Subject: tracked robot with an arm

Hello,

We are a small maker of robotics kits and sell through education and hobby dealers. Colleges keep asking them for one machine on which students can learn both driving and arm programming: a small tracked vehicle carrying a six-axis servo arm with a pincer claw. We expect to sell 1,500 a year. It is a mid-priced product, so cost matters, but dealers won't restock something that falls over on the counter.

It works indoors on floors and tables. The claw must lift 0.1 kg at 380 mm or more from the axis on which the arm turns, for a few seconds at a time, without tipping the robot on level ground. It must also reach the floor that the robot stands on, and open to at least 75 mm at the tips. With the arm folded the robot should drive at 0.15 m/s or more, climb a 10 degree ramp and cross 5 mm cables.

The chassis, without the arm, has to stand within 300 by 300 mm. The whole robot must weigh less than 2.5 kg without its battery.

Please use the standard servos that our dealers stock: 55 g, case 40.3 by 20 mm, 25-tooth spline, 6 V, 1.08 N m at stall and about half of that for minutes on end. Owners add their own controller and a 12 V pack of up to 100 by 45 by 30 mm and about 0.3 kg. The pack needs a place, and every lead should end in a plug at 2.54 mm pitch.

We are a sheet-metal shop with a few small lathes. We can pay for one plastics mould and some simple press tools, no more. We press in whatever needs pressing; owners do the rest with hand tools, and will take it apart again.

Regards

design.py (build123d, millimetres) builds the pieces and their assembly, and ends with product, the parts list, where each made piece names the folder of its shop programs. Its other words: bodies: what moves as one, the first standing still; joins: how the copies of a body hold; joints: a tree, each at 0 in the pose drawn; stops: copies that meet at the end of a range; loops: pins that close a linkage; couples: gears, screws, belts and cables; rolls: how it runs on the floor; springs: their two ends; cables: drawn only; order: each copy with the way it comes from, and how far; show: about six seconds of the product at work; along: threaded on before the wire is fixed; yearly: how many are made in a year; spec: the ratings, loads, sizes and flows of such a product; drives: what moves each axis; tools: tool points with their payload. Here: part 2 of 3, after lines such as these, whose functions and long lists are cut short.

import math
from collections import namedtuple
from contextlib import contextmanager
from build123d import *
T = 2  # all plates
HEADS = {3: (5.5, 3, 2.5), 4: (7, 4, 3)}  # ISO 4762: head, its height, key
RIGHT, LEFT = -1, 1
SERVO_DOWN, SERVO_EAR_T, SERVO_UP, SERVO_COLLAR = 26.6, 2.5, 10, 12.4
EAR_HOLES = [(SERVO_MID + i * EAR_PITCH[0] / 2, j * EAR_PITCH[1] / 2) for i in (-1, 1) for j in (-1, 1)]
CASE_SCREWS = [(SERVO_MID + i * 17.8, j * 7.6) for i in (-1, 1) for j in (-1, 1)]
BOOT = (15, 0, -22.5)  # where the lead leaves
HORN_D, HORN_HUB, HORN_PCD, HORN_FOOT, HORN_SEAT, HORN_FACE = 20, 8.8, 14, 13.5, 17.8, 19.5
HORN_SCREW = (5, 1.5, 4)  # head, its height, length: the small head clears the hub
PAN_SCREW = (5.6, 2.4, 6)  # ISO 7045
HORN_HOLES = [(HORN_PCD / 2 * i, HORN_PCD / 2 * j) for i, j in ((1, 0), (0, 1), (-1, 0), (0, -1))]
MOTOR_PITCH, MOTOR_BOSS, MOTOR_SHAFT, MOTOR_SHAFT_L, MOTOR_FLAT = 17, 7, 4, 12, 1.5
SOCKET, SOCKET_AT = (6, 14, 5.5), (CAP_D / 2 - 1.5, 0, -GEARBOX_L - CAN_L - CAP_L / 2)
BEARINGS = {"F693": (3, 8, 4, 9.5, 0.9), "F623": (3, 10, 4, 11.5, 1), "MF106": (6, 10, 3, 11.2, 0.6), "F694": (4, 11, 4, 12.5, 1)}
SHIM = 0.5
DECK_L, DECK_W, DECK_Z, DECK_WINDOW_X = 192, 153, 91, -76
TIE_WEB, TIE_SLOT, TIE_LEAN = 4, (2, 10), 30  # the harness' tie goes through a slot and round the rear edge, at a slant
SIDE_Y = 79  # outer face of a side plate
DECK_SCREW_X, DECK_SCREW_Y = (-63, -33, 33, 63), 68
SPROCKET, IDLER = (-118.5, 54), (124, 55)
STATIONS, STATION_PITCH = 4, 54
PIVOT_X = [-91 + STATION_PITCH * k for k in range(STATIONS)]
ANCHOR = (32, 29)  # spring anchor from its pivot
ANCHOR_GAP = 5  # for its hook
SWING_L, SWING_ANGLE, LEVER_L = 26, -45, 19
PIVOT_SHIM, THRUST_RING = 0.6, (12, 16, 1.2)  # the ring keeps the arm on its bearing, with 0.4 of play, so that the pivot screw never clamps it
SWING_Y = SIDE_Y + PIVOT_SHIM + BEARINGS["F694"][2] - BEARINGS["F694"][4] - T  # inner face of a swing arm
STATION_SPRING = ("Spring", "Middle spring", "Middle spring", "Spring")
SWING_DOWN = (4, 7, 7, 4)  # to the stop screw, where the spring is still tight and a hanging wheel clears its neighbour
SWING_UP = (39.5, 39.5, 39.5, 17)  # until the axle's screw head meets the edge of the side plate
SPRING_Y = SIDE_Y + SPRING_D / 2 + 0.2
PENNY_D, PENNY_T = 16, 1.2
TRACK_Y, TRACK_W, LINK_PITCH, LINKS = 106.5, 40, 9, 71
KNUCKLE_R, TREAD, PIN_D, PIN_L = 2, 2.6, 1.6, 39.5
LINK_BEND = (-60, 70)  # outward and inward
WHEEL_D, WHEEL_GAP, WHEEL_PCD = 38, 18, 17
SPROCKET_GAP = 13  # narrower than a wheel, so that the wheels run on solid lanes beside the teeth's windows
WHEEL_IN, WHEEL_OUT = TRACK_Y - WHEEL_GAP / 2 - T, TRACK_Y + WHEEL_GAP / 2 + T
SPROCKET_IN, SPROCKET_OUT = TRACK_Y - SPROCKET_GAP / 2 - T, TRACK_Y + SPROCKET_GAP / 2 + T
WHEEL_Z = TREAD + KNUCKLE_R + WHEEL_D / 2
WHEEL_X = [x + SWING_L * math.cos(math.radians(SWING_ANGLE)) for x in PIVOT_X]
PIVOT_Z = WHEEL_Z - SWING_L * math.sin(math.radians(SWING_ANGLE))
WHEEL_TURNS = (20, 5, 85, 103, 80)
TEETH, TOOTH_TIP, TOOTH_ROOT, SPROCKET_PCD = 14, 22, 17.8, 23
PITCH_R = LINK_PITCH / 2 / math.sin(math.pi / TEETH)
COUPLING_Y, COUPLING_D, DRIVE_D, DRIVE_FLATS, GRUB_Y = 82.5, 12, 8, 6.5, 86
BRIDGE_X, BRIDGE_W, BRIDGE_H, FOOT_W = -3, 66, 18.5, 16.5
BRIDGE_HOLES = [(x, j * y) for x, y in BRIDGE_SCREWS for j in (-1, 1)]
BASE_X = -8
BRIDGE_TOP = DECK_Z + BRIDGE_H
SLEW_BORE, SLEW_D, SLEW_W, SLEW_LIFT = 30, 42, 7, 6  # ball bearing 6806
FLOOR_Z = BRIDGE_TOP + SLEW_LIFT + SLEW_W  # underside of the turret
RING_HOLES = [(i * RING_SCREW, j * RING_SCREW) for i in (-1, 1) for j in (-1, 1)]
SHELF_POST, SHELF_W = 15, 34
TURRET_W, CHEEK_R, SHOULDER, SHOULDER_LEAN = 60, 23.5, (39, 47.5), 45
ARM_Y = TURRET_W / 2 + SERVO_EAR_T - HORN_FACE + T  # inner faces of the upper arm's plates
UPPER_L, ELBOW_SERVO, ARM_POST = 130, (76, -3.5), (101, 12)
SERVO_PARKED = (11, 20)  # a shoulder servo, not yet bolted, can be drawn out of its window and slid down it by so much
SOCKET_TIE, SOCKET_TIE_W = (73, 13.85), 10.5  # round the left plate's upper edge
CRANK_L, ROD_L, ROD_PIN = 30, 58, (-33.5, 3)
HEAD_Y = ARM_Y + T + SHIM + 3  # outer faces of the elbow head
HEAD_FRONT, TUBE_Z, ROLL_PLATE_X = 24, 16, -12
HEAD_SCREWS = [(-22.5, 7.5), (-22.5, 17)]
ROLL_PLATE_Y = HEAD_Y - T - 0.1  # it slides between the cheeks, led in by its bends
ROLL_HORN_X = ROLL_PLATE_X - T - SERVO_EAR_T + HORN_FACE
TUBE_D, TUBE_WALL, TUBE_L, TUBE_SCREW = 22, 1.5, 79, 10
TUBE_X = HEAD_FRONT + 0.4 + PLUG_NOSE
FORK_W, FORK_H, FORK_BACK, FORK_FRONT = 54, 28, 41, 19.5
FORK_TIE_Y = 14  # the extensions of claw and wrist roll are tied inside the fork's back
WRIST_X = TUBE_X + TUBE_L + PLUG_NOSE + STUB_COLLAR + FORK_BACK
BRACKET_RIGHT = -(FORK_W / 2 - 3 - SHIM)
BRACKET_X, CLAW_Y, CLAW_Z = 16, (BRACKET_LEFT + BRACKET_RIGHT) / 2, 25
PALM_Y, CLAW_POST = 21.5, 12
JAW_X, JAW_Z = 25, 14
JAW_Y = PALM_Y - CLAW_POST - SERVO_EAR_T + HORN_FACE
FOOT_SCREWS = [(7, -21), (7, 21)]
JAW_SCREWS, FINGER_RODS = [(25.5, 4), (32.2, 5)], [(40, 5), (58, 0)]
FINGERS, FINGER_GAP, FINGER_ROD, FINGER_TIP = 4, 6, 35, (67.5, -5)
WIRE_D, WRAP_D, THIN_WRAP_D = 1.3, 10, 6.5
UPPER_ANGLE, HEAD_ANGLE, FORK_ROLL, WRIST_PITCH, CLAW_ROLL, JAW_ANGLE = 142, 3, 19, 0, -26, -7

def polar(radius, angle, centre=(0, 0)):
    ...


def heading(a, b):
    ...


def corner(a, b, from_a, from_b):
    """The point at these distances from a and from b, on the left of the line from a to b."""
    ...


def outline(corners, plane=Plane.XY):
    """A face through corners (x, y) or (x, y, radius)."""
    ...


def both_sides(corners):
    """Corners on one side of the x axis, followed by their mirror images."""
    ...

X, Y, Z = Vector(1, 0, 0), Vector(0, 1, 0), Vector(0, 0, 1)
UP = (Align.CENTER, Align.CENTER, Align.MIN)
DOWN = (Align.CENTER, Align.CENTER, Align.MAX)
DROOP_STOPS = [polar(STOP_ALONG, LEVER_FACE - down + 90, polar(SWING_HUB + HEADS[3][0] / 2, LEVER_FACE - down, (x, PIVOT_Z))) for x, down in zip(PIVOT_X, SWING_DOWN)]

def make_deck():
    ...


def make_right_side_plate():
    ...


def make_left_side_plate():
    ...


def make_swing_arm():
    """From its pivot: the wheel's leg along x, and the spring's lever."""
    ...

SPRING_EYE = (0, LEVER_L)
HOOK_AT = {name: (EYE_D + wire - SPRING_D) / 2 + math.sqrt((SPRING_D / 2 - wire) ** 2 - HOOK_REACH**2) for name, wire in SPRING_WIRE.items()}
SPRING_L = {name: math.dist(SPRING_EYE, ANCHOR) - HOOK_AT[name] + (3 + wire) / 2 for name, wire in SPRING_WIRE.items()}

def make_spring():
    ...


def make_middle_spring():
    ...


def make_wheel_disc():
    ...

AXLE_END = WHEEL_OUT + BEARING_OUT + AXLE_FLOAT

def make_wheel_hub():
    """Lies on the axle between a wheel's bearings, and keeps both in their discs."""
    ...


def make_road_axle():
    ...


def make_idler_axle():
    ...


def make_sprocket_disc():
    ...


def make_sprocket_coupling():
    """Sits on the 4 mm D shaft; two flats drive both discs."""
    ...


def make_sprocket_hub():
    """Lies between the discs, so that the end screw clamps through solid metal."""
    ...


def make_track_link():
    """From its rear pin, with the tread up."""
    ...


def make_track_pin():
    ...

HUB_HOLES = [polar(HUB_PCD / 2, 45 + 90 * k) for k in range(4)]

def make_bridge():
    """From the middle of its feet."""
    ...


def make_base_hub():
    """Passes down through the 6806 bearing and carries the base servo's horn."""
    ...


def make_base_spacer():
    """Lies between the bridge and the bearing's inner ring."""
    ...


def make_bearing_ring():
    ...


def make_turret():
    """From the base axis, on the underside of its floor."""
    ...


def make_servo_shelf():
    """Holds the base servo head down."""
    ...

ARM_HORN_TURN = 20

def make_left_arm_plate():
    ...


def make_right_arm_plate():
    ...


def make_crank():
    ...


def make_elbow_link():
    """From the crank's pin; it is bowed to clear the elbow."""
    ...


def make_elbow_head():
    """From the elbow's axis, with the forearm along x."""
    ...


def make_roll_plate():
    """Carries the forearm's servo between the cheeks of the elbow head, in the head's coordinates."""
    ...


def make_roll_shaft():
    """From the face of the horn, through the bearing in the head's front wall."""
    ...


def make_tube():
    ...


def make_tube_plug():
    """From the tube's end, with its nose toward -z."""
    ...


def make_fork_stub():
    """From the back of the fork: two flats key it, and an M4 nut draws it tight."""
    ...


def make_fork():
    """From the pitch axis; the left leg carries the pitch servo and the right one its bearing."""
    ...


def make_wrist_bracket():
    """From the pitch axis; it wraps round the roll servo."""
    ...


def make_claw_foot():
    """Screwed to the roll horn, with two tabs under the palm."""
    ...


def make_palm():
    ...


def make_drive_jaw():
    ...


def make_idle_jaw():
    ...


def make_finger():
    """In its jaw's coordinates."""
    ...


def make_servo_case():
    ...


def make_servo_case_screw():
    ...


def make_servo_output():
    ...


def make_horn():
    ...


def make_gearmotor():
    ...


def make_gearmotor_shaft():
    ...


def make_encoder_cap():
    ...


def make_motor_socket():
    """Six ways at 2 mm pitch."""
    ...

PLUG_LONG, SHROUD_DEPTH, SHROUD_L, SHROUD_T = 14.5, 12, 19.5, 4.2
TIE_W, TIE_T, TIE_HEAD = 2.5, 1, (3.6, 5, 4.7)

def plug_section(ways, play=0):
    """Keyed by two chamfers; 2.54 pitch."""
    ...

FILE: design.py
def lead_plug(ways):
    """Its wires leave at z = 0."""
    with BuildPart() as plug:
        extrude(plug_section(ways), amount=PLUG_LONG)
        with Locations((0, 0, PLUG_LONG)):
            with GridLocations(2.54, 0, ways, 1):
                Box(1, 1, 6, align=DOWN, mode=Mode.SUBTRACT)
        with Locations((0, -1.3, 8)):
            with GridLocations(2.54, 0, ways, 1):
                Box(1.5, 0.8, 3.5, mode=Mode.SUBTRACT)
    return plug.part


def make_servo_plug():
    return lead_plug(3)


def make_motor_plug():
    return lead_plug(6)


def make_extension_socket():
    """From its mouth; the shroud takes a servo's plug, and its wires leave at the far end."""
    with BuildPart() as socket:
        Box(10, SHROUD_T, SHROUD_L, align=UP)
        fillet(socket.edges().filter_by(Axis.Z), 0.5)
        extrude(plug_section(3, 0.02), amount=SHROUD_DEPTH, mode=Mode.SUBTRACT)
        with Locations((0, 0, SHROUD_DEPTH)):
            with GridLocations(2.54, 0, 3, 1):
                Box(0.64, 0.64, 5.5, align=DOWN)
    return socket.part


def cable_tie(corners):
    """Drawn closed round these corners and their mirror images; it lies on a plate's back at x = 0."""
    inside = outline(both_sides(corners))
    with BuildPart() as tie:
        with BuildSketch():
            offset(inside, TIE_T)
            add(inside, mode=Mode.SUBTRACT)
        extrude(amount=TIE_W / 2, both=True)
        with Locations((corners[0][0], 0, 0)):
            Box(*TIE_HEAD, align=(Align.MIN, Align.CENTER, Align.CENTER))
    return tie.part


def make_wrap_tie():
    lean = math.radians(TIE_LEAN)
    round_wrap = WRAP_D / 2 / math.cos(lean) + TIE_W / 2 * math.tan(lean)
    round_deck = T / 2 / math.sin(lean) + TIE_W / 2 / math.tan(lean)
    return cable_tie([(TIE_WEB + WRAP_D, round_wrap, WRAP_D / 2 - 1), (TIE_WEB + 2, round_wrap, 3), (0, round_deck, 0.1)])


def make_socket_tie():
    """Round a plate, two sockets, and two flat leads that pass them."""
    return cable_tie([(T + 2 * (SHROUD_T + WIRE_D), SOCKET_TIE_W / 2, 2.5), (0, SOCKET_TIE_W / 2, 0.1)])


def make_fork_tie():
    return cable_tie([(T + 2 * SHROUD_T, SOCKET_TIE_W / 2, 0.5), (0, SOCKET_TIE_W / 2, 0.1)])


def bearing_outer(bore, d, width, flange=0, lip=0):
    """With its shields; a flange stands on z = 0, and the ring reaches down from it."""
    with BuildPart() as ring:
        with Locations((0, 0, lip)):
            Cylinder(d / 2, width, align=DOWN)
            chamfer(ring.edges().sort_by(Axis.Z)[0], 0.15)
            if flange:
                Cylinder(flange / 2, lip, align=DOWN)
            Hole(bore / 2 + (d - bore) * 0.15 + 0.05)
        with Locations((0, 0, lip), (0, 0, lip - width)):
            Cylinder(d / 2 - (d - bore) * 0.13, 0.6, mode=Mode.SUBTRACT)
    return ring.part


def bearing_inner(bore, d, width, flange=0, lip=0):
    with BuildPart() as ring:
        with Locations((0, 0, lip)):
            Cylinder(bore / 2 + (d - bore) * 0.15, width, align=DOWN)
            Hole(bore / 2)
        chamfer(ring.edges().filter_by(GeomType.CIRCLE).sort_by(SortBy.RADIUS)[:2], 0.15)
    return ring.part


def shank(d, length):
    with BuildPart() as rod:
        Cylinder(d / 2, length, align=DOWN)
        chamfer(rod.edges().sort_by(Axis.Z)[0], 0.12 * d)
    return rod.part


def key_socket(z, key, depth):
    extrude(outline([polar(key / math.sqrt(3), 60 * k) for k in range(6)], Plane.XY.offset(z)), amount=-depth, mode=Mode.SUBTRACT)


def cap_screw(d, length):
    head, high, key = HEADS[d]
    with BuildPart() as screw:
        Cylinder(head / 2, high, align=UP)
        chamfer(screw.edges().sort_by(Axis.Z)[-1], 0.1 * d)
        add(shank(d, length))
        key_socket(high, key, 0.55 * high)
    return screw.part


def button_screw(length):
    with BuildPart() as screw:
        with BuildSketch(Plane.XZ):
            with BuildLine():
                Polyline((1.3, 1.65), (0, 1.65), (0, 0), (2.85, 0), (2.85, 0.25))
                ThreePointArc((2.85, 0.25), (2.2, 1.1), (1.3, 1.65))
            make_face()
        revolve(axis=Axis.Z)
        add(shank(3, length))
        key_socket(1.65, 2, 1)
    return screw.part


def cross_screw(head, high, length):
    with BuildPart() as screw:
        Cylinder(head / 2, high, align=UP)
        fillet(screw.edges().sort_by(Axis.Z)[-1], 0.55 * high)
        add(shank(3, length))
        with Locations((0, 0, high)):
            Box(2.8, 0.7, 1.1, align=DOWN, mode=Mode.SUBTRACT)
            Box(0.7, 2.8, 1.1, align=DOWN, mode=Mode.SUBTRACT)
    return screw.part


def countersunk_screw(length):
    with BuildPart() as screw:
        Cone(1.5, 3.36, 1.86, align=DOWN)
        add(shank(3, length))
        key_socket(0, 2, 1.1)
    return screw.part


def set_screw(length):
    with BuildPart() as screw:
        add(shank(3, length))
        key_socket(0, 1.5, 1.5)
    return screw.part


def hexagon(flats, length, bore, collar=0, stud=0):
    """A nut or standoff on z = 0; collar: a lock nut's nylon ring; stud: a male end below."""
    with BuildPart() as nut:
        Cylinder(0.58 * flats, length, align=UP)
        chamfer(nut.edges().filter_by(GeomType.CIRCLE), 0.07 * flats)
        extrude(outline([polar(flats / math.sqrt(3), 60 * k) for k in range(6)]), amount=length, mode=Mode.INTERSECT)
        if collar:
            Cylinder(0.47 * flats, length + collar, align=UP)
            fillet(nut.edges().sort_by(Axis.Z)[-1], 0.1 * flats)
        with Locations((0, 0, length + collar)):
            Hole(bore / 2, length / 2 + 1 if stud else length + collar)
        if stud:
            add(shank(bore, stud))
    return nut.part


def standoff(length):
    with BuildPart() as post:
        Cylinder(0.59 * 5.5, length, align=UP)
        chamfer(post.edges().filter_by(GeomType.CIRCLE), 0.08 * 5.5)
        with BuildSketch():
            RegularPolygon(5.5 / 2, 6, major_radius=False, rotation=30)
        extrude(amount=length, mode=Mode.INTERSECT)
        Cylinder(1.5, length, align=UP, mode=Mode.SUBTRACT)
    return post.part


def washer(bore, d, thickness):
    with BuildPart() as ring:
        Cylinder(d / 2, thickness, align=UP)
        Hole(bore / 2)
    return ring.part


# ---------------------------------------------------------------- the track's run

FIRST_PIN = 8.5  # x of the pin that closes the track, on the floor


def track_pins(run=0):
    """The pins (x, z) of a track that has run so far, forward along the floor: taut round the wheels, slack on top. Also the sprocket's turn."""
    lift = WHEEL_D / 2 + KNUCKLE_R

    def tangent(pin, centre, radius, hand):
        return heading(pin, centre) - hand * math.degrees(math.asin(min(1, radius / math.dist(pin, centre))))

    def wrap(pins, wheel, centre, radius, hand):
        """Off the floor round a road wheel, up the ramp, and round the idler or sprocket to its top."""
        while math.dist(pins[-1], centre) > math.hypot(radius, LINK_PITCH):
            ramp, rim = tangent(pins[-1], centre, radius, hand), tangent(pins[-1], wheel, lift, hand)
            pins.append(polar(LINK_PITCH, rim if hand * math.sin(math.radians(ramp - rim)) > 0 else ramp, pins[-1]))
        while pins[-1][1] < centre[1] or hand * (pins[-1][0] - centre[0]) > 0:
            pins.append(corner(centre, pins[-1], radius, LINK_PITCH) if hand > 0 else corner(pins[-1], centre, LINK_PITCH, radius))

    ahead, behind = [(FIRST_PIN - run, TREAD)], [(FIRST_PIN - run, TREAD)]
    wrap(ahead, (WHEEL_X[-1], WHEEL_Z), IDLER, math.hypot(lift, LINK_PITCH / 2), 1)
    wrap(behind, (WHEEL_X[0], WHEEL_Z), SPROCKET, PITCH_R, -1)
    count = LINKS - len(ahead) - len(behind) + 2
    low, high = 0, 5
    for _ in range(40):  # the bend at each pin of the slack run
        sag = (low + high) / 2
        reach = LINK_PITCH * math.sin(math.radians(count * sag / 2)) / math.sin(math.radians(sag / 2))
        low, high = (sag, high) if reach > math.dist(ahead[-1], behind[-1]) else (low, sag)
    start = heading(ahead[-1], behind[-1]) + sag * (count - 1) / 2
    for k in range(count - 1):
        ahead.append(polar(LINK_PITCH, start - k * sag, ahead[-1]))
    return ahead + behind[:0:-1], heading(SPROCKET, behind[-2]) + 180 / TEETH


def link_headings(pins):
    return [heading(a, b) for a, b in zip(pins, pins[1:] + pins[:1])]


def short_way(angle):
    return (angle + 180) % 360 - 180


PINS, SPROCKET_TURN = track_pins()
DRIVEN_LINK = max(k for k, pin in enumerate(PINS) if math.dist(pin, SPROCKET) < PITCH_R + 0.01) - 1  # it has just entered the sprocket's teeth
DRIVEN_PITCHES = 5  # until it leaves them


# ---------------------------------------------------------------- where each copy goes, and in what order

PLACES, BODIES, JOINS, JOINTS, GROUPS, STEPS = {}, {"chassis": []}, [], [], [], [[]]
NAMED = {}  # copies that the product refers to


def point(frame, *xyz):
    return (frame * Pos(*xyz)).position


def direction(frame, way):
    return point(frame, *way) - frame.position


def listed(vector):
    return [round(v, 4) for v in vector]


def facing(frame, at, way, x_dir=None):
    """A place at a point of the frame, with its z along that way."""
    return frame * Plane(at, x_dir=x_dir or (Y if abs(way.X) > 0.5 else X), z_dir=way).location


def flat(frame, y, at=(0, 0), angle=0):
    """The place of a plate that stands upright in the frame, from y to y - T."""
    return frame * Pos(at[0], y, at[1]) * Rot(0, -angle, 0) * Rot(90, 0, 0)


def tilted(frame, at, angle):
    """A frame at (x, z), nose up by the angle."""
    return frame * Pos(at[0], 0, at[1]) * Rot(0, -angle, 0)


def copy(piece, body, place):
    PLACES.setdefault(piece, []).append(place)
    name = f"{piece}-{len(PLACES[piece])}"
    BODIES.setdefault(body, []).append(name)
    return name


def step(names, way, travel):
    STEPS[-1].append({"put": names, "from": listed(way), "travel": travel} if STEPS[-1] else {"put": names})


def put_round(piece, body, place, *moves):
    """A copy that comes round a corner: the moves lead from its place outward."""
    name = copy(piece, body, place)
    STEPS[-1].append({"put": [name], "path": [listed(move) for move in moves]})
    return name


def put(piece, body, *places, way=None, travel=12):
    """One step of assembly: these copies come in along their own z, or along way."""
    names = [copy(piece, body, place) for place in places]
    step(names, way or direction(places[0], Z), travel)
    return names[0] if len(names) == 1 else names


@contextmanager
def built_aside(name, way=None, travel=0):
    """A group that then comes in that way; one without a way is wound into its place."""
    STEPS.append([])
    yield
    GROUPS.append({"group": name, "steps": STEPS.pop()})
    if way:
        step(["@" + name], way, travel)
    else:
        STEPS[-1].append({"put": ["@" + name], "in_place": "wound"})


def hinge(name, on, moves, frame, axis, span=None, **more):
    JOINTS.append({"name": name, "type": "hinge", "on": on, "moves": moves, "at": listed(frame.position), "axis": listed(direction(frame, axis)), **({"range": span} if span else {}), **more})


def put_bearing(kind, plate, outer_body, inner_body, place):
    """Pressed into the plate up to its flange."""
    rings = [copy(f"{kind} outer ring", outer_body, place), copy(f"{kind} inner ring", inner_body, place)]
    step(rings, direction(place, Z), 6)
    JOINS.append([rings[0], plate, "press"])
    return rings


def put_bolts(body, frame, points, way, grip, screw="Screw M3x8", nut="Nut M3"):
    """Screws whose heads face that way, with nuts behind the grip."""
    put(screw, body, *[facing(frame, p, way) for p in points], travel=int(screw.split("x")[-1]) + 2)
    put(nut, body, *[facing(frame, Vector(p) - way * grip, -way) for p in points], travel=5)


def put_servo(name, body, moves, place, horn, way, travel=25):
    """The bought unit; its output is turned to suit the horn's place."""
    NAMED[name] = [copy("Servo case", body, place), copy("Servo output", moves, horn)]
    screws = [copy("Servo case screw", body, facing(place, (x, y, 1.2 - SERVO_DOWN), -Z)) for x, y in CASE_SCREWS]
    step(NAMED[name] + screws, direction(place, way), travel)
    return NAMED[name] + screws


def ears(z):
    return [(x, y, z) for x, y in EAR_HOLES]


def on_horn(horn, z, way):
    return [facing(horn, (x, y, z), way) for x, y in HORN_HOLES]


def put_horn_screw(body, horn):
    put("Black screw M3x5", body, horn * Pos(0, 0, HORN_SEAT), travel=7)


def feed_horn_screw(body, horn, side):
    """Where the horn faces another plate, the screw is fed in from the side; its 2 mm driver passes a bore on the same axis."""
    return put_round("Black screw M3x5", body, horn * Pos(0, 0, HORN_SEAT), direction(horn, Z) * 10, side * 25)


WORLD = Location()
SIDES = {RIGHT: "right", LEFT: "left"}
STOPS, SPRINGS, LOOPS, CABLES = [], [], [], []


def outward(s, y, at=(0, 0), angle=0):
    """A place y from the middle on side s, with its z outward."""
    return flat(WORLD, s * y, at, angle) * Rot(0 if s == RIGHT else 180, 0, 0)


def fit_wheel(name, s, carrier, at, turn):
    """Stacked on its axle, which centres each part."""
    place = outward(s, WHEEL_IN, at, turn)
    posts = [polar(WHEEL_PCD / 2, a) for a in (0, 120, 240)]
    with built_aside(name, s * Y, 30):
        inner = put("Wheel disc", name, place)
        put_bearing("MF106", inner, name, carrier, place * Pos(0, 0, T))
        put(f"Standoff M3x{WHEEL_GAP}", name, *[place * Pos(*p, T) * Rot(0, 0, heading((0, 0), p)) for p in posts])
        put("Screw M3x8", name, *[facing(place, (*p, 0), -Z) for p in posts])
    put("Wheel hub", carrier, place * Pos(0, 0, T + BEARINGS["MF106"][4]), travel=22)
    with built_aside(name + " face", s * Y, 10):
        outer = put("Wheel disc", name, place * Pos(0, 0, 2 * T + WHEEL_GAP) * Rot(180, 0, 0))
        put_bearing("MF106", outer, name, carrier, facing(place, (0, 0, T + WHEEL_GAP), -Z))
    put("Screw M3x8", name, *[place * Pos(*p, 2 * T + WHEEL_GAP) for p in posts])
    put("Washer M3", carrier, outward(s, AXLE_END, at))
    put("Button screw M3x6", carrier, outward(s, AXLE_END + 0.5, at))
    hinge(name, carrier, name, outward(s, TRACK_Y, at), s * Z)


def fit_station(s, k, plate):
    """A swing arm with its road wheel and spring."""
    arm, pivot = f"{SIDES[s]} swing arm {k + 1}", (PIVOT_X[k], PIVOT_Z)
    anchor, eye = [(pivot[0] + x, pivot[1] + z) for x, z in (ANCHOR, SPRING_EYE)]
    rest, kind = DROOP_STOPS[k], STATION_SPRING[k]
    hinge(arm, "chassis", arm, outward(s, SWING_Y, pivot), -s * Z, [-SWING_DOWN[k], SWING_UP[k]], holds_by="load")
    put("Washer M3", "chassis", outward(s, SIDE_Y, rest))
    stop = put("Screw M3x6", "chassis", outward(s, SIDE_Y + 0.5, rest))
    put("Nut M3", "chassis", outward(s, SIDE_Y - T, rest) * Rot(180, 0, 0))
    put("Pivot shim", "chassis", outward(s, SIDE_Y, pivot))
    put("Thrust ring", "chassis", outward(s, SIDE_Y, pivot))
    with built_aside(arm, s * Y, 15):
        lever = put("Swing arm", arm, flat(WORLD, s * (SWING_Y + T / 2) + T / 2, pivot, SWING_ANGLE))
        put_bearing("F694", lever, arm, "chassis", outward(s, SWING_Y + T, pivot))
    put("Screw M4x12", "chassis", outward(s, SIDE_Y + PIVOT_SHIM + BEARINGS["F694"][2], pivot), travel=14)
    put("Lock nut M4", "chassis", outward(s, SIDE_Y - T, pivot) * Rot(180, 0, 0))
    put("Button screw M3x10", "chassis", outward(s, SIDE_Y + ANCHOR_GAP, anchor))
    put("Nut M3", "chassis", outward(s, SIDE_Y - T, anchor) * Rot(180, 0, 0))
    ends = [Vector(p[0], s * SPRING_Y, p[1]) for p in (polar(HOOK_AT[kind] + length, heading(eye, anchor), eye) for length in (0, SPRING_L[kind]))]
    spring = put(kind, "chassis", Plane(ends[0], x_dir=Y, z_dir=ends[1] - ends[0]).location, way=s * Y)
    SPRINGS.append({"copy": spring, "from": [arm, listed(ends[0])], "to": ["chassis", listed(ends[1])]})
    wheel, centre = f"{SIDES[s]} road wheel {k + 1}", (WHEEL_X[k], WHEEL_Z)
    put("Road axle", arm, outward(s, SWING_Y + T, centre))
    head = put("Screw M4x10", arm, outward(s, SWING_Y, centre) * Rot(180, 0, 0))
    fit_wheel(wheel, s, arm, centre, WHEEL_TURNS[k])
    STOPS.extend([{"joint": arm, "at": -SWING_DOWN[k], "between": [lever, stop]}, {"joint": arm, "at": SWING_UP[k], "between": [head, plate]}])


def cap_place(s):
    """The motor's place, turned so that its socket points down."""
    return outward(s, SIDE_Y - T, SPROCKET, -90)


def fit_drive(s):
    """The gearmotor and its sprocket."""
    name, motor = f"{SIDES[s]} sprocket", outward(s, SIDE_Y - T, SPROCKET)
    turned = lambda y: outward(s, y, SPROCKET, SPROCKET_TURN)
    NAMED[name] = [copy("Gearmotor", "chassis", motor), copy("Gearmotor shaft", name, turned(SIDE_Y - T))]
    step(NAMED[name] + [copy("Encoder cap", "chassis", cap_place(s)), copy("Motor socket", "chassis", cap_place(s))], -s * Y, 14)
    put("Screw M3x6", "chassis", *[motor * Pos(i * MOTOR_PITCH / 2, 0, T) for i in (-1, 1)])
    put("Sprocket coupling", name, turned(COUPLING_Y))
    put("Set screw M3x4", name, facing(turned(GRUB_Y), (MOTOR_FLAT + 4, 0, 0), X), travel=6)
    posts = [polar(SPROCKET_PCD / 2, a) for a in (0, 120, 240)]
    with built_aside(name, s * Y, 25):
        put("Sprocket disc", name, turned(SPROCKET_IN))
        put(f"Standoff M3x{SPROCKET_GAP}", name, *[turned(SPROCKET_IN + T) * Pos(*p) * Rot(0, 0, heading((0, 0), p)) for p in posts])
        put("Screw M3x8", name, *[facing(turned(SPROCKET_IN), (*p, 0), -Z) for p in posts])
    put("Sprocket hub", name, turned(SPROCKET_IN + T), travel=20)
    NAMED[name + " disc"] = put("Sprocket disc", name, turned(SPROCKET_OUT - T))
    put("Screw M3x8", name, *[turned(SPROCKET_OUT) * Pos(*p) for p in posts])
    put("Washer M4", name, turned(SPROCKET_OUT))
    put("Screw M4x8", name, turned(SPROCKET_OUT + 0.8))
    hinge(name, "chassis", name, outward(s, TRACK_Y, SPROCKET), s * Z)


def fit_side(s):
    plate = put(f"{SIDES[s].capitalize()} side plate", "chassis", WORLD)
    for k in range(STATIONS):
        fit_station(s, k, plate)
    put("Penny washer", "chassis", outward(s, SIDE_Y, IDLER))
    put("Idler axle", "chassis", outward(s, SIDE_Y + PENNY_T, IDLER))
    put("Penny washer", "chassis", outward(s, SIDE_Y - T, IDLER) * Rot(180, 0, 0))
    put("Screw M4x12", "chassis", outward(s, SIDE_Y - T - PENNY_T, IDLER) * Rot(180, 0, 0), travel=14)
    fit_wheel(f"{SIDES[s]} idler", s, "chassis", IDLER, WHEEL_TURNS[-1])
    fit_drive(s)

def fit_track(s):
    """Pinned flat in a jig, wound round the wheels, and closed below the side plate, where the last pin can be backed; the idler then takes up the slack."""
    ends = list(zip(PINS, PINS[1:] + PINS[:1]))
    places = [facing(WORLD, (a[0], s * TRACK_Y, a[1]), Vector(b[1] - a[1], 0, a[0] - b[0]).normalized(), Vector(b[0] - a[0], 0, b[1] - a[1])) for a, b in ends]
    bodies = [f"{SIDES[s]} track {k + 1}" for k in range(LINKS)]
    pins = [copy("Track pin", body, outward(s, TRACK_Y + TRACK_W / 2, b)) for body, (a, b) in zip(bodies, ends)]
    with built_aside(f"{SIDES[s]} track"):
        links = [put("Track link", body, place, travel=8) for body, place in zip(bodies, places)]
        step(pins[:-1], s * Y, PIN_L + 2)
    step(pins[-1:], s * Y, PIN_L + 2)
    JOINS.extend([pin, link, "press"] for pin, link in zip(pins, links))
    # The link that sits in the sprocket's teeth turns about its axis, and draws the endless chain of the others.
    hinge(bodies[DRIVEN_LINK], "chassis", bodies[DRIVEN_LINK], outward(s, TRACK_Y, SPROCKET), s * Z, [0, math.ceil(DRIVEN_PITCHES * 360 / TEETH)], limp=True)
    headings = link_headings(PINS)
    for k in range(DRIVEN_LINK + 1 - LINKS, DRIVEN_LINK):
        bent = short_way(headings[k] - headings[k - 1])
        hinge(bodies[k], bodies[k - 1], bodies[k], places[k], Y, [round(limit - bent) for limit in LINK_BEND], limp=True)
    LOOPS.append({"between": [bodies[DRIVEN_LINK - 1], bodies[DRIVEN_LINK]], "at": listed(places[DRIVEN_LINK].position), "axis": [0, 1, 0]})


def fit_chassis():
    put("Deck", "chassis", Pos(0, 0, DECK_Z - T))
    for s in SIDES:
        with built_aside(f"{SIDES[s]} side", s * Y, 90):
            fit_side(s)
        put_bolts("chassis", WORLD, [(x, s * DECK_SCREW_Y, DECK_Z) for x in DECK_SCREW_X], Z, 2 * T, "Screw M3x10", "Lock nut M3")
        fit_track(s)


# The arm's frames
TURRET = Pos(BASE_X, 0, FLOOR_Z)
UPPER = tilted(TURRET, SHOULDER, UPPER_ANGLE)
HEAD = tilted(UPPER, (UPPER_L, 0), HEAD_ANGLE - UPPER_ANGLE)
TUBE = HEAD * Pos(0, 0, TUBE_Z)
FORK = TUBE * Pos(WRIST_X, 0, 0) * Rot(FORK_ROLL, 0, 0)
WRIST = tilted(FORK, (0, 0), WRIST_PITCH)
CLAW = WRIST * Pos(BRACKET_X + HORN_FACE, CLAW_Y, CLAW_Z) * Rot(CLAW_ROLL, 0, 0)
ROD_END = polar(math.hypot(*ROD_PIN), heading((0, 0), ROD_PIN) + HEAD_ANGLE - UPPER_ANGLE, (UPPER_L, 0))
CRANK_END = corner(ELBOW_SERVO, ROD_END, CRANK_L, ROD_L)
CRANK = tilted(UPPER, ELBOW_SERVO, heading(ELBOW_SERVO, CRANK_END))
ROD = tilted(UPPER, CRANK_END, heading(CRANK_END, ROD_END))

# Each servo's place: z along its output, x toward its lead
SHELF_Z = T + SHELF_POST
SERVO_AT = {
    "base": facing(TURRET, (0, 0, SHELF_Z + T + SERVO_EAR_T), -Z, -X),
    "right shoulder": facing(tilted(TURRET, SHOULDER, SHOULDER_LEAN), (0, -TURRET_W / 2 - SERVO_EAR_T, 0), Y, X),
    "left shoulder": facing(tilted(TURRET, SHOULDER, SHOULDER_LEAN), (0, TURRET_W / 2 + SERVO_EAR_T, 0), -Y, X),
    "elbow": facing(UPPER, (ELBOW_SERVO[0], ARM_Y - SERVO_EAR_T, ELBOW_SERVO[1]), Y, -X),
    "forearm roll": facing(TUBE, (ROLL_HORN_X - HORN_FACE, 0, 0), X, -Z),
    "wrist pitch": facing(FORK, (0, FORK_W / 2 + SERVO_EAR_T, 0), -Y, X),
    "wrist roll": facing(WRIST, (BRACKET_X, CLAW_Y, CLAW_Z), X, Z),
    "claw": facing(CLAW, (JAW_X, JAW_Y - HORN_FACE, -JAW_Z), Y, -Z),
}


def fit_base():
    servo = SERVO_AT["base"]
    put("Bridge", "chassis", Pos(BRIDGE_X, 0, DECK_Z))
    put("Base spacer", "chassis", Pos(BASE_X, 0, BRIDGE_TOP))
    with built_aside("turret", Z, 20):
        put("Turret", "turret", TURRET)
        step([copy("6806 outer ring", "turret", TURRET), copy("6806 inner ring", "chassis", TURRET)], -Z, 10)
        put("Bearing ring", "turret", TURRET * Pos(0, 0, -SLEW_W - T), way=-Z)
        put("Screw M3x16", "turret", *[facing(TURRET, (*p, -SLEW_W - T), -Z) for p in RING_HOLES], travel=18)
        put("Standoff M3x15", "turret", *[TURRET * Pos(*p, T) for p in RING_HOLES])
    put("Base hub", "chassis", TURRET * Pos(0, 0, T), travel=35)
    put_bolts("chassis", TURRET, [(*p, T) for p in HUB_HOLES], Z, 2 * T + SLEW_W + SLEW_LIFT, "Countersunk screw M3x25", "Lock nut M3")
    with built_aside("base servo", Z, 70):
        put("Servo shelf", "turret", TURRET * Pos(0, 0, SHELF_Z))
        put_servo("base", "turret", "chassis", servo, servo, -Z)
        put_bolts("turret", servo, ears(SERVO_EAR_T + T), Z, SERVO_EAR_T + T)
        put("Horn", "chassis", servo)
        put_horn_screw("chassis", servo)
    put("Screw M3x6", "turret", *[TURRET * Pos(*p, SHELF_Z + T) for p in RING_HOLES])
    put("Screw M3x20", "chassis", *on_horn(servo, HORN_FACE + 2 * T + SLEW_W + SLEW_LIFT, Z), travel=22)
    hinge("base", "chassis", "turret", TURRET, Z, [-90, 90])


def fit_upper_arm():
    horns = {s: facing(tilted(UPPER, (0, 0), ARM_HORN_TURN), (0, s * (TURRET_W / 2 + SERVO_EAR_T), 0), -s * Y, X) for s in SIDES}
    servo, crank_horn = SERVO_AT["elbow"], facing(CRANK, (0, ARM_Y - SERVO_EAR_T, 0), Y, X)

    def fit_plate(s):
        plate = put(f"{SIDES[s].capitalize()} arm plate", "upper arm", flat(UPPER, s * (ARM_Y + T / 2) + T / 2), way=s * Y)
        return [plate, put("Horn", "upper arm", horns[s], travel=8), *put("Horn screw", "upper arm", *on_horn(horns[s], HORN_FACE - 2 * T, -Z))]

    def fit_servo(s):
        return put_servo(f"{SIDES[s]} shoulder", "turret", "upper arm", SERVO_AT[f"{SIDES[s]} shoulder"], horns[s], -Z)

    def bolt_servo(s):
        place = SERVO_AT[f"{SIDES[s]} shoulder"]
        put("Screw M3x8", "turret", *[facing(place, p, -Z) for p in ears(0)])
        for x, y, z in ears(SERVO_EAR_T + T):
            put_round("Nut M3", "turret", place * Pos(x, y, z), -s * 3.6 * Y, math.copysign(60, x) * X)

    # Each horn has its centre screw, driven straight through the other cheek's window. The right one goes in while the left window is empty.
    # For the left one, the right servo waits with its horn and plate at the lower end of its window, and is bolted afterwards.
    with built_aside("right arm plate", direction(UPPER, X), 45):
        parked = fit_plate(RIGHT)
    parked += [*fit_servo(RIGHT), feed_horn_screw("upper arm", horns[RIGHT], X)]
    with built_aside("left arm plate", direction(UPPER, X), 45):
        fit_plate(LEFT)
        put_servo("elbow", "upper arm", "crank", servo, crank_horn, -Z)
        put_bolts("upper arm", servo, ears(SERVO_EAR_T + T), Z, SERVO_EAR_T + T)
        put("Standoff M3x30", "upper arm", flat(UPPER, ARM_Y, ARM_POST))
        put("Black screw M3x8", "upper arm", facing(UPPER, (ARM_POST[0], ARM_Y + T, ARM_POST[1]), Y))
    fit_servo(LEFT)
    bolt_servo(LEFT)
    feed_horn_screw("upper arm", horns[LEFT], X)
    STEPS[-1][-1]["aside"] = dict.fromkeys(parked, listed(direction(SERVO_AT["right shoulder"], (-SERVO_PARKED[1], 0, -SERVO_PARKED[0]))))
    bolt_servo(RIGHT)
    put("Black screw M3x8", "upper arm", facing(UPPER, (ARM_POST[0], -ARM_Y - T, ARM_POST[1]), -Y))
    # The horns are set so that the servos' half turn ends just behind the folded pose.
    hinge("shoulder", "turret", "upper arm", UPPER, Y, [-10, 170])  # with the elbow folded, the controller must stop it at 100, short of the deck
    return crank_horn


def fit_elbow(crank_horn):
    servo, horn = SERVO_AT["forearm roll"], facing(TUBE, (ROLL_HORN_X - HORN_FACE, 0, 0), X, Y)
    with built_aside("elbow head", direction(HEAD, Z), 45):
        head = put("Elbow head", "elbow head", HEAD)
        put_bearing("MF106", head, "elbow head", "forearm", facing(TUBE, (HEAD_FRONT - T, 0, 0), -X))
        for s in SIDES:
            put_bearing("F623", head, "elbow head", "upper arm", facing(HEAD, (0, s * HEAD_Y, 0), s * Y))
        with built_aside("roll drive", direction(HEAD, -X), 75):
            put("Roll plate", "elbow head", HEAD)
            put_servo("forearm roll", "elbow head", "forearm", servo, horn, -Z)
            put("Screw M3x6", "elbow head", *[facing(servo, p, -Z) for p in ears(0)])
            put("Horn", "forearm", horn)
            put_horn_screw("forearm", horn)
            put("Roll shaft", "forearm", horn * Pos(0, 0, HORN_FACE))
            put("Screw M3x6", "forearm", *on_horn(horn, HORN_FACE + T, Z), travel=8)
        for s in SIDES:
            put("Nut M3", "elbow head", *[facing(HEAD, (x, s * (ROLL_PLATE_Y - T), z), -s * Y) for x, z in HEAD_SCREWS], way=direction(HEAD, -X), travel=30)
            put("Screw M3x8", "elbow head", *[facing(HEAD, (x, s * HEAD_Y, z), s * Y) for x, z in HEAD_SCREWS])
    for s in SIDES:
        put("Shim", "upper arm", facing(HEAD, (0, s * (ARM_Y + T), 0), s * Y), way=direction(HEAD, -Z), travel=15)
        put("Screw M3x12", "upper arm", facing(HEAD, (0, s * (HEAD_Y + 1), 0), s * Y), travel=14)
        put_round("Lock nut M3", "upper arm", facing(HEAD, (0, s * ARM_Y, 0), -s * Y), -s * 6 * Y, direction(HEAD, -Z) * 45)
    hinge("elbow", "upper arm", "elbow head", HEAD, -Y, [0, 100])

    crank_y = ARM_Y - SERVO_EAR_T + HORN_FACE - T  # outer face of the crank
    bore, _, width, _, lip = BEARINGS["F693"]
    rod_y = crank_y + lip - width - SHIM  # outer face of the link
    with built_aside("crank", Y, 15):
        crank = put("Crank", "crank", flat(CRANK, crank_y))
        put("Horn", "crank", crank_horn)
        put("Horn screw", "crank", *on_horn(crank_horn, HORN_FACE - 2 * T, -Z))
        put_bearing("F693", crank, "crank", "link", facing(CRANK, (CRANK_L, crank_y, 0), Y))
        put("Shim", "link", facing(ROD, (0, rod_y, 0), Y), way=-Y)
        with built_aside("link", -Y, 10):
            link = put("Elbow link", "link", flat(ROD, rod_y))
            put_bearing("F693", link, "link", "elbow head", facing(ROD, (ROD_L, rod_y - T, 0), -Y))
        put_bolts("link", ROD, [(0, crank_y + lip, 0)], Y, width + SHIM + T, "Screw M3x12", "Lock nut M3")
    put_horn_screw("crank", crank_horn)
    put("Spacer 3", "elbow head", facing(ROD, (ROD_L, HEAD_Y, 0), Y), way=direction(HEAD, -X))
    put_bolts("elbow head", ROD, [(ROD_L, HEAD_Y + 3 + width, 0)], Y, width + 3 + T, "Screw M3x14", "Lock nut M3")
    hinge("crank", "upper arm", "crank", CRANK * Pos(0, crank_y, 0), -Y)
    hinge("link", "crank", "link", ROD * Pos(0, crank_y, 0), -Y)
    LOOPS.append({"between": ["link", "elbow head"], "at": listed(point(ROD, ROD_L, rod_y, 0)), "axis": [0, 1, 0]})


def fit_forearm():
    """At each end of the tube a short screw holds the plug, and a long one goes through the shaft and draws it tight."""
    ends = [TUBE_X + x for x in (TUBE_SCREW, TUBE_L - TUBE_SCREW)]
    with built_aside("tube", direction(TUBE, X), 22):
        put("Tube", "forearm", facing(TUBE, (TUBE_X, 0, 0), X, Y))
        for x, way in ((TUBE_X, X), (TUBE_X + TUBE_L, -X)):
            put("Tube plug", "forearm", facing(TUBE, (x, 0, 0), way, Y), way=direction(TUBE, -way), travel=18)
        put("Screw M3x6", "forearm", *[facing(TUBE, (x, -TUBE_D / 2, 0), -Y) for x in ends])
    with built_aside("fork", direction(TUBE, X), 22):
        fork = put("Fork", "forearm", FORK)
        put("Fork stub", "forearm", facing(FORK, (-FORK_BACK, 0, 0), X, Y), way=direction(FORK, -X), travel=16)
        put("Washer M4", "forearm", facing(FORK, (T - FORK_BACK, 0, 0), X), travel=14)
        put("Lock nut M4", "forearm", facing(FORK, (T + 0.8 - FORK_BACK, 0, 0), X), travel=14)
        put_bearing("F623", fork, "forearm", "wrist", facing(FORK, (0, -FORK_W / 2, 0), -Y))
    put("Screw M3x14", "forearm", *[facing(TUBE, (x, TUBE_D / 2, 0), Y) for x in ends], travel=16)
    hinge("forearm roll", "elbow head", "forearm", TUBE * Pos(HEAD_FRONT, 0, 0), X, [-19, 161])


def fit_wrist():
    servo, horn = SERVO_AT["wrist pitch"], facing(tilted(WRIST, (0, 0), 45), (0, FORK_W / 2 + SERVO_EAR_T, 0), -Y, X)
    with built_aside("wrist bracket", direction(WRIST, X), 35):
        put("Wrist bracket", "wrist", WRIST)
        put("Horn", "wrist", horn, way=direction(horn, -Z))
        put("Horn screw", "wrist", *on_horn(horn, HORN_FACE + T, Z), travel=40)
    put_servo("wrist pitch", "forearm", "wrist", servo, horn, -Z)
    put("Screw M3x6", "forearm", *[facing(servo, p, -Z) for p in ears(0)])
    feed_horn_screw("wrist", horn, direction(WRIST, -Z))  # driven through the open pivot
    put("Shim", "wrist", facing(WRIST, (0, BRACKET_RIGHT, 0), -Y), way=direction(WRIST, -Z), travel=20)
    for k in range(2):  # keep the screw's tip off the roll servo
        put("Shim", "wrist", facing(WRIST, (0, -FORK_W / 2 - 1 - k * SHIM, 0), -Y))
    put_bolts("wrist", WRIST, [(0, -FORK_W / 2 - 1 - 2 * SHIM, 0)], -Y, 4 + 3 * SHIM + T, "Screw M3x12", "Lock nut M3")
    hinge("wrist pitch", "forearm", "wrist", FORK, -Y, [-125, 50])

    servo, horn = SERVO_AT["wrist roll"], facing(CLAW, (-HORN_FACE, 0, 0), X, Y)
    put_servo("wrist roll", "wrist", "claw", servo, horn, Z, 35)
    put("Screw M3x8", "wrist", *[facing(servo, p, Z) for p in ears(SERVO_EAR_T)])
    for x, y, z in ears(-T):
        put_round("Nut M3", "wrist", facing(servo, (x, y, z), -Z) * Rot(0, 0, 90), direction(servo, -Z) * 3.6, direction(servo, Y) * math.copysign(2.5, y), direction(servo, X) * math.copysign(25, x))
    put("Horn", "claw", horn)
    put("Claw foot", "claw", CLAW, way=direction(CLAW, X))
    put("Screw M3x6", "claw", *on_horn(horn, HORN_FACE + T, Z))
    put("Screw M3x10", "claw", horn * Pos(0, 0, HORN_FACE + T))  # the centre screw draws foot and horn on to the spline together
    hinge("wrist roll", "wrist", "claw", CLAW, X, [-154, 26])


def jaw_frame(s, y):
    """The lower (s = -1) or the upper jaw, its z = 0 face at y, with its own y away from the other jaw."""
    return flat(CLAW, y, (JAW_X, s * JAW_Z), s * JAW_ANGLE) * Rot(0 if s > 0 else 180, 0, 0)


def fit_jaw(s, body, y):
    """A geared plate whose inner face lies at y, with its stack of fingers."""
    def layer(face):
        return jaw_frame(s, face + (T if s > 0 else 0))

    def along(centre, face, way):
        return facing(jaw_frame(s, face), (*centre, 0), -s * way * Z)

    plate = put(f"{body.capitalize()}", body, layer(y))
    put("Finger", body, layer(y - T), way=direction(CLAW, -Y))
    put("Screw M3x8", body, *[along(p, y + T, 1) for p in JAW_SCREWS])
    put("Nut M3", body, *[along(p, y - T, -1) * Rot(0, 0, 30) for p in JAW_SCREWS])
    put("Brass rod", body, *[along(p, y + 4.5, 1) for p in FINGER_RODS], travel=FINGER_ROD + 2)
    put("Lock nut M3", body, *[along(p, y, 1) for p in FINGER_RODS])
    for k in range(1, FINGERS):
        face = y - k * (T + FINGER_GAP)
        put("Finger spacer", body, *[along(p, face + FINGER_GAP, -1) for p in FINGER_RODS], travel=30)
        put("Finger", body, layer(face - T), way=direction(CLAW, -Y), travel=30)
    put("Lock nut M3", body, *[along(p, face - T, -1) for p in FINGER_RODS])
    return plate


def fit_claw():
    servo, out = SERVO_AT["claw"], direction(CLAW, Y)
    horn = facing(tilted(CLAW, (JAW_X, -JAW_Z), 45 - JAW_ANGLE), (0, JAW_Y - HORN_FACE, 0), Y, X)
    idle_y = PALM_Y + T + 2 + BEARINGS["F693"][2] - BEARINGS["F693"][4] - T
    with built_aside("palm", direction(CLAW, X), 25):
        put("Palm", "claw", flat(CLAW, PALM_Y + T))
        put("Male standoff M3x12", "claw", *[servo * Pos(*p) for p in ears(SERVO_EAR_T)], way=-out)
        put("Pan screw M3x6", "claw", *[servo * Pos(*p) for p in ears(SERVO_EAR_T + CLAW_POST + T)])
        put("Spacer 2", "claw", facing(CLAW, (JAW_X, PALM_Y + T, JAW_Z), Y))
        with built_aside("idle jaw", out, 40):
            NAMED["idle jaw"] = fit_jaw(1, "idle jaw", idle_y)
            put_bearing("F693", NAMED["idle jaw"], "idle jaw", "claw", facing(CLAW, (JAW_X, idle_y + T, JAW_Z), Y))
        put_bolts("claw", CLAW, [(JAW_X, PALM_Y + T + 6, JAW_Z)], Y, 6 + T, "Screw M3x12", "Lock nut M3")
        put_servo("claw", "claw", "drive jaw", servo, horn, -Z)
        put("Horn", "drive jaw", horn)  # its hub centres the servo in the palm before the nuts go on
        put_horn_screw("drive jaw", horn)
        put("Nut M3", "claw", *[facing(servo, p, -Z) * Rot(0, 0, 30) for p in ears(0)])
        with built_aside("drive jaw", out, 40):
            NAMED["drive jaw"] = fit_jaw(-1, "drive jaw", JAW_Y)
        put("Horn screw", "drive jaw", *on_horn(horn, HORN_FACE + T, Z))
    put_bolts("claw", CLAW, [(x, PALM_Y + T, z) for x, z in FOOT_SCREWS], Y, 2 * T)
    hinge("claw", "claw", "drive jaw", CLAW * Pos(JAW_X, JAW_Y, -JAW_Z), Y, [0, 36])
    hinge("idle jaw", "claw", "idle jaw", CLAW * Pos(JAW_X, JAW_Y, JAW_Z), Y, [-36, 0])


# ---------------------------------------------------------------- leads

SERVO_WIRES = ("#f08a1c", "#c0281e", "#4a2418")  # signal, +6 V, ground
MOTOR_WIRES = ("#c0281e", "#202020", "#e8c020", "#2c8c3c", "#2850b0", "#f0f0f0")  # motor +, ground, A, B, +5 V, motor -
# A point of a route: its body and place, the way that the lead runs there, and the way that its wires lie side by side.
Spot = namedtuple("Spot", "body at way across", defaults=(None, None))


def on(body, frame, *places):
    return [Spot(body, point(frame, *at)) for at in places]


def led(body, frame, at, way, across=None):
    """A point that the lead passes in a set direction."""
    return [Spot(body, point(frame, *at), direction(frame, way).normalized(), across and direction(frame, across))]


def threaded(route):
    """Fills in the directions that a route leaves open, from its last point backward."""
    done = route[-1:]
    for k, spot in reversed(list(enumerate(route[:-1]))):
        way = spot.way or ((spot.at - route[k - 1].at).normalized() + (done[0].at - spot.at).normalized()).normalized()
        across = spot.across * math.copysign(1, spot.across.dot(done[0].across)) if spot.across else done[0].across
        done.insert(0, Spot(spot.body, spot.at, way, (across - way * across.dot(way)).normalized()))
    return done


def lane(bundle, column, layer):
    """One lead's place among those that run together."""
    return [spot._replace(at=spot.at + (spot.across * 3 * column + spot.way.cross(spot.across) * layer) * WIRE_D) for spot in bundle]


def fit_lead(route, plug, colours=SERVO_WIRES, piece="Servo plug", body="chassis", way=None):
    """A flat lead along its route to its plug."""
    put(piece, body, plug, way=way or direction(plug, -Z), travel=PLUG_LONG)
    spots = threaded(route + led(body, plug, (0, 0, 0), Z, X))
    for k, colour in enumerate(colours):
        wire = [[spot.body, listed(spot.at + spot.across * (k - (len(colours) - 1) / 2) * WIRE_D), listed(spot.way)] for spot in spots]
        CABLES.append({"d": WIRE_D, "finish": f"{colour} plastic", "through": wire})


def fit_wrap(bundle, d):
    CABLES.append({"d": d, "finish": "clear", "through": [[spot.body, listed(spot.at), listed(spot.way)] for spot in bundle]})


def fit_tie(piece, body, place, *held):
    tie = copy(piece, body, place)
    STEPS[-1].append({"put": [tie], "in_place": "tied"})
    JOINS.extend([tie, other, "tie"] for other in held)


def from_servo(name, body):
    return led(body, SERVO_AT[name], BOOT, X, Y)


def fit_extension(name, route, socket, body, way, piece="Extension socket"):
    """A servo's lead, plugged into an extension's socket; gives the socket and the start of the extension."""
    with built_aside(f"{name} extension", way, 25):
        held = put(piece, body, socket)
        fit_lead(route, socket * Pos(0, 0, SHROUD_DEPTH - PLUG_LONG), body=body)
    return held, led(body, socket, (0, 0, SHROUD_L), Z, X)


# Each lead's column and layer in the harness, from the deck's edge outward
LANES = {"right shoulder": (-0.5, 1.5), "elbow": (-0.5, 0.5), "wrist roll": (-0.5, -0.5), "claw": (-0.5, -1.5),
         "base": (0.5, 1.5), "left shoulder": (0.5, 0.5), "wrist pitch": (0.5, -0.5), "forearm roll": (0.5, -1.5)}
PLUG_Z, PLUG_PITCH = 70, (4, 7.9, -PLUG_LONG - 1.5)  # its plugs hang in two rows at the gap between the motors' caps


def fit_leads():
    """What a lead has to spare is folded into its wrap."""
    # All eight leads meet behind the turret, below the arm, and drop over the deck's rear edge in one wrap, with slack for the base's half turn.
    edge = -(DECK_L + WRAP_D) / 2
    harness = threaded(led("turret", WORLD, (-38, 0, 169), (-1, 0, -0.5)) + led("chassis", WORLD, (-104, 0, 110), -Z) + led("chassis", WORLD, (edge, 0, DECK_Z - 3), -Z, Y))
    fit_wrap(harness, WRAP_D)
    leads = {}

    def join_harness(name, own, shared=(), piece="Servo plug"):
        leads[name] = own + lane([*shared, *harness], *LANES[name]), piece

    join_harness("base", from_servo("base", "turret"))
    for s in SIDES:  # back along the outside of the cheeks, and in below the arm and its crank
        name = f"{SIDES[s]} shoulder"
        back = [(42, s * 50, 191), (29, s * 46, 190), (-6, s * 38, 168), (-20, s * 26, 162), (-27, s * 11, 167)]
        join_harness(name, from_servo(name, "turret") + on("turret", WORLD, *back))

    # The arm's five leads stay between its plates, out of the crank's way. They turn round the shoulder's axis, where they need no slack, and go back over the base servo.
    shoulder = threaded(led("upper arm", UPPER, (37, 0, -2), (-1, 0, -0.7)) + led("upper arm", UPPER, (5, 0, -14), (-0.6, 0, 1))
                        + led("turret", WORLD, (21, 0, 174), (-1, 0, 0.2)) + led("turret", WORLD, (-18, 0, 173.5), -X, Y))
    join_harness("elbow", from_servo("elbow", "upper arm"), shoulder)

    # The three leads of wrist and claw run in a wrapped loop beside the tube, with slack for its roll, then between the plates and past the elbow's axis.
    loop = led("forearm", FORK, (-47, 7, -24), (-1, 0, -0.3)) + led("elbow head", HEAD, (62, 35, 5), (-1, -0.2, -0.2))
    loop += led("elbow head", HEAD, (26, 3, 0), (-1, -0.4, 0)) + led("elbow head", HEAD, (19, 2, -0.5), (-1, 0, -0.2))
    forearm = threaded(loop + led("elbow head", HEAD, (6, 3, -9), (-0.7, 0, -1)) + led("upper arm", UPPER, (109, 4, 14), (-0.7, 0, 1)) + led("upper arm", UPPER, (100, 4, 18), -X, Y))
    fit_wrap(forearm[:len(loop)], THIN_WRAP_D)

    # The claw's lead swings round the wrist's roll axis, behind the claw's foot. With the roll servo's lead it goes over the pitch horn's hub, and both plug into long extensions inside the fork.
    claw = from_servo("claw", "claw") + led("claw", CLAW, (15, -13, -39), -X) + led("claw", CLAW, (3, -12, -31), (-1, -0.3, 0.9))
    claw += led("wrist", WRIST, (22, -25, 31), (-1, -0.2, 0.1)) + led("wrist", WRIST, (7, -13, 41), (0.1, 1, 0.2)) + on("wrist", WRIST, (10, 9, 37))
    roll = from_servo("wrist roll", "wrist") + on("wrist", WRIST, (-5, -2, 48), (3, 9, 42))
    gap = FORK_TIE_Y + 0.7  # between the pitch servo and its horn
    pitch = threaded(led("wrist", WRIST, (14, gap, 21), (0.1, 0, -1)) + led("wrist", WRIST, (1, gap, 11), (-1, 0, 0.6)) + led("forearm", FORK, (-26, gap, 22), (-1, 0, -0.1), Y))
    sockets, extensions = [], {}
    for k, (name, own) in enumerate((("claw", claw), ("wrist roll", roll))):
        socket = facing(FORK, (T - FORK_BACK + (k + 0.5) * SHROUD_T, FORK_TIE_Y, SHROUD_L / 2), -Z, Y)
        held, extensions[name] = fit_extension(name, own + lane(pitch, 0, k - 0.5), socket, "forearm", direction(FORK, Z), "Long extension socket")
        sockets.append(held)
    fit_tie("Fork tie", "forearm", facing(FORK, (-FORK_BACK, FORK_TIE_Y, 0), Z, X), "Fork-1", *sockets)

    # The wrist's pitch servo and the forearm's plug into extensions that are tied to the left plate above the elbow's servo; the long ones pass in the same tie.
    routes = {
        "forearm roll": from_servo("forearm roll", "elbow head") + led("upper arm", UPPER, (95, 11, 17.5), (-1, 0.6, -0.5)),
        "wrist pitch": from_servo("wrist pitch", "forearm") + on("forearm", FORK, (21, 50, -6), (12, 44, -14), (-22, 20, -21)) + lane(forearm, 0, 1),
    }
    sockets, (tie_x, tie_z) = [], SOCKET_TIE
    for k, (name, route) in enumerate(routes.items()):
        socket = facing(UPPER, (tie_x + SHROUD_L / 2, ARM_Y - (k + 0.5) * SHROUD_T, tie_z), -X, Z)
        held, start = fit_extension(name, route, socket, "upper arm", direction(UPPER, Z))
        sockets.append(held)
        join_harness(name, start, shoulder, "Extension plug")
    for k, (name, start) in enumerate(extensions.items()):
        y = ARM_Y - len(routes) * SHROUD_T - (len(extensions) - k - 0.5) * WIRE_D
        tied = [spot for x in (13, -10) for spot in led("upper arm", UPPER, (tie_x + x, y, tie_z), -X, Z)]
        join_harness(name, start + lane(forearm, 0, k - 1) + tied, shoulder, "Long extension plug")
    fit_tie("Socket tie", "upper arm", facing(UPPER, (tie_x, ARM_Y + T, tie_z), X, -Y), "Left arm plate-1", *sockets)
    for name, (column, layer) in LANES.items():
        route, piece = leads[name]
        plug = facing(WORLD, (edge + layer * PLUG_PITCH[0], column * PLUG_PITCH[1], PLUG_Z + column * PLUG_PITCH[2]), -Z, Y)
        fit_lead(route, plug, piece=piece, way=-X)
    fit_tie("Wrap tie", "chassis", facing(WORLD, (TIE_WEB - DECK_L / 2, 0, DECK_Z - T / 2), Z, -X) * Rot(TIE_LEAN, 0, 0), "Deck-1")
    for s in SIDES:
        socket = led("chassis", cap_place(s), (SOCKET_AT[0] + SOCKET[0] / 2, 0, SOCKET_AT[2]), X)
        route = on("chassis", WORLD, (-111.5, s * 17, 31), (-97.5, s * 25, 36), (-72, s * 33, 58))  # beside the pack's place
        fit_lead(socket + route, facing(WORLD, (-54, s * 34, 68), X, Y), MOTOR_WIRES, "Motor plug")


fit_chassis()
with built_aside("arm", Z, 30):
    fit_base()
    fit_elbow(fit_upper_arm())
    fit_forearm()
    fit_wrist()
    fit_claw()
put_bolts("chassis", WORLD, [(*p, DECK_Z + T) for p in BRIDGE_HOLES], Z, 2 * T, "Screw M3x10", "Lock nut M3")
fit_leads()


def copies(piece, shape):
    return [place * shape for place in PLACES[piece]]


if __name__ == "__main__":
    assembly = Compound(children=[
        *copies("Deck", make_deck()),  # Deck
        *copies("Right side plate", make_right_side_plate()),  # Right side plate
        *copies("Swing arm", make_swing_arm()),  # Swing arm
        *copies("Spring", make_spring()),  # Spring
        *copies("Middle spring", make_middle_spring()),  # Middle spring
        *copies("Road axle", make_road_axle()),  # Road axle
        *copies("Wheel disc", make_wheel_disc()),  # Wheel disc
        *copies("Wheel hub", make_wheel_hub()),  # Wheel hub
        *copies("Idler axle", make_idler_axle()),  # Idler axle
        *copies("Gearmotor", make_gearmotor()),  # Gearmotor
        *copies("Gearmotor shaft", make_gearmotor_shaft()),  # Gearmotor shaft
        *copies("Encoder cap", make_encoder_cap()),  # Encoder cap
        *copies("Motor socket", make_motor_socket()),  # Motor socket
        *copies("Sprocket coupling", make_sprocket_coupling()),  # Sprocket coupling
        *copies("Sprocket disc", make_sprocket_disc()),  # Sprocket disc
        *copies("Sprocket hub", make_sprocket_hub()),  # Sprocket hub
        *copies("Track link", make_track_link()),  # Track link
        *copies("Track pin", make_track_pin()),  # Track pin
        *copies("Left side plate", make_left_side_plate()),  # Left side plate
        *copies("Bridge", make_bridge()),  # Bridge
        *copies("Base spacer", make_base_spacer()),  # Base spacer
        *copies("Turret", make_turret()),  # Turret
        *copies("Bearing ring", make_bearing_ring()),  # Bearing ring
        *copies("Base hub", make_base_hub()),  # Base hub
        *copies("Servo shelf", make_servo_shelf()),  # Servo shelf
        *copies("Servo case", make_servo_case()),  # Servo case
        *copies("Servo output", make_servo_output()),  # Servo output
        *copies("Servo case screw", make_servo_case_screw()),  # Servo case screw
        *copies("Horn", make_horn()),  # Horn
        *copies("Left arm plate", make_left_arm_plate()),  # Left arm plate
        *copies("Horn screw", cross_screw(*HORN_SCREW)),  # Horn screw
        *copies("Right arm plate", make_right_arm_plate()),  # Right arm plate
        *copies("Elbow head", make_elbow_head()),  # Elbow head
        *copies("Roll plate", make_roll_plate()),  # Roll plate
        *copies("Roll shaft", make_roll_shaft()),  # Roll shaft
        *copies("Crank", make_crank()),  # Crank
        *copies("Elbow link", make_elbow_link()),  # Elbow link
        *copies("Tube plug", make_tube_plug()),  # Tube plug
        *copies("Tube", make_tube()),  # Tube
        *copies("Fork", make_fork()),  # Fork
        *copies("Fork stub", make_fork_stub()),  # Fork stub
        *copies("Wrist bracket", make_wrist_bracket()),  # Wrist bracket
        *copies("Claw foot", make_claw_foot()),  # Claw foot
        *copies("Palm", make_palm()),  # Palm
        *copies("Idle jaw", make_idle_jaw()),  # Idle jaw
        *copies("Finger", make_finger()),  # Finger
        *copies("Drive jaw", make_drive_jaw()),  # Drive jaw
        *copies("Servo plug", make_servo_plug()),  # Servo plug
        *copies("Motor plug", make_motor_plug()),  # Motor plug
        *copies("Extension socket", make_extension_socket()),  # Extension socket
        *copies("Extension plug", make_servo_plug()),  # Extension plug
        *copies("Long extension socket", make_extension_socket()),  # Long extension socket
        *copies("Long extension plug", make_servo_plug()),  # Long extension plug
        *copies("Wrap tie", make_wrap_tie()),  # Wrap tie
        *copies("Socket tie", make_socket_tie()),  # Socket tie
        *copies("Fork tie", make_fork_tie()),  # Fork tie
        *copies("6806 inner ring", bearing_inner(SLEW_BORE, SLEW_D, SLEW_W)),  # 6806 inner ring
        *copies("6806 outer ring", bearing_outer(SLEW_BORE, SLEW_D, SLEW_W)),  # 6806 outer ring
        *copies("Black screw M3x5", button_screw(5)),  # Black screw M3x5
        *copies("Black screw M3x8", button_screw(8)),  # Black screw M3x8
        *copies("Brass rod", shank(3, FINGER_ROD)),  # Brass rod
        *copies("Button screw M3x10", button_screw(10)),  # Button screw M3x10
        *copies("Button screw M3x6", button_screw(6)),  # Button screw M3x6
        *copies("Countersunk screw M3x25", countersunk_screw(25)),  # Countersunk screw M3x25
        *copies("F623 inner ring", bearing_inner(*BEARINGS["F623"])),  # F623 inner ring
        *copies("F623 outer ring", bearing_outer(*BEARINGS["F623"])),  # F623 outer ring
        *copies("F693 inner ring", bearing_inner(*BEARINGS["F693"])),  # F693 inner ring
        *copies("F693 outer ring", bearing_outer(*BEARINGS["F693"])),  # F693 outer ring
        *copies("F694 inner ring", bearing_inner(*BEARINGS["F694"])),  # F694 inner ring

        *copies("F694 outer ring", bearing_outer(*BEARINGS["F694"])),  # F694 outer ring
        *copies("Finger spacer", washer(3.2, 4.5, FINGER_GAP)),  # Finger spacer
        *copies("Lock nut M3", hexagon(5.5, 2.4, 3, collar=1.6)),  # Lock nut M3
        *copies("Lock nut M4", hexagon(7, 3.2, 4, collar=1.8)),  # Lock nut M4
        *copies("MF106 inner ring", bearing_inner(*BEARINGS["MF106"])),  # MF106 inner ring
        *copies("MF106 outer ring", bearing_outer(*BEARINGS["MF106"])),  # MF106 outer ring
        *copies("Male standoff M3x12", hexagon(5.5, CLAW_POST, 3, stud=6)),  # Male standoff M3x12
        *copies("Nut M3", hexagon(5.5, 2.4, 3)),  # Nut M3
        *copies("Pan screw M3x6", cross_screw(*PAN_SCREW)),  # Pan screw M3x6
        *copies("Penny washer", washer(4.3, PENNY_D, PENNY_T)),  # Penny washer
        *copies("Pivot shim", washer(4, 8, PIVOT_SHIM)),  # Pivot shim
        *copies("Screw M3x10", cap_screw(3, 10)),  # Screw M3x10
        *copies("Screw M3x12", cap_screw(3, 12)),  # Screw M3x12
        *copies("Screw M3x14", cap_screw(3, 14)),  # Screw M3x14
        *copies("Screw M3x16", cap_screw(3, 16)),  # Screw M3x16
        *copies("Screw M3x20", cap_screw(3, 20)),  # Screw M3x20
        *copies("Screw M3x6", cap_screw(3, 6)),  # Screw M3x6
        *copies("Screw M3x8", cap_screw(3, 8)),  # Screw M3x8
        *copies("Screw M4x10", cap_screw(4, 10)),  # Screw M4x10
        *copies("Screw M4x12", cap_screw(4, 12)),  # Screw M4x12
        *copies("Screw M4x8", cap_screw(4, 8)),  # Screw M4x8
        *copies("Set screw M3x4", set_screw(4)),  # Set screw M3x4
        *copies("Shim", washer(3, 6, SHIM)),  # Shim
        *copies("Spacer 2", washer(3.2, 6, 2)),  # Spacer 2
        *copies("Spacer 3", washer(3.2, 6, 3)),  # Spacer 3
        *copies("Standoff M3x13", standoff(SPROCKET_GAP)),  # Standoff M3x13
        *copies("Standoff M3x15", standoff(15)),  # Standoff M3x15
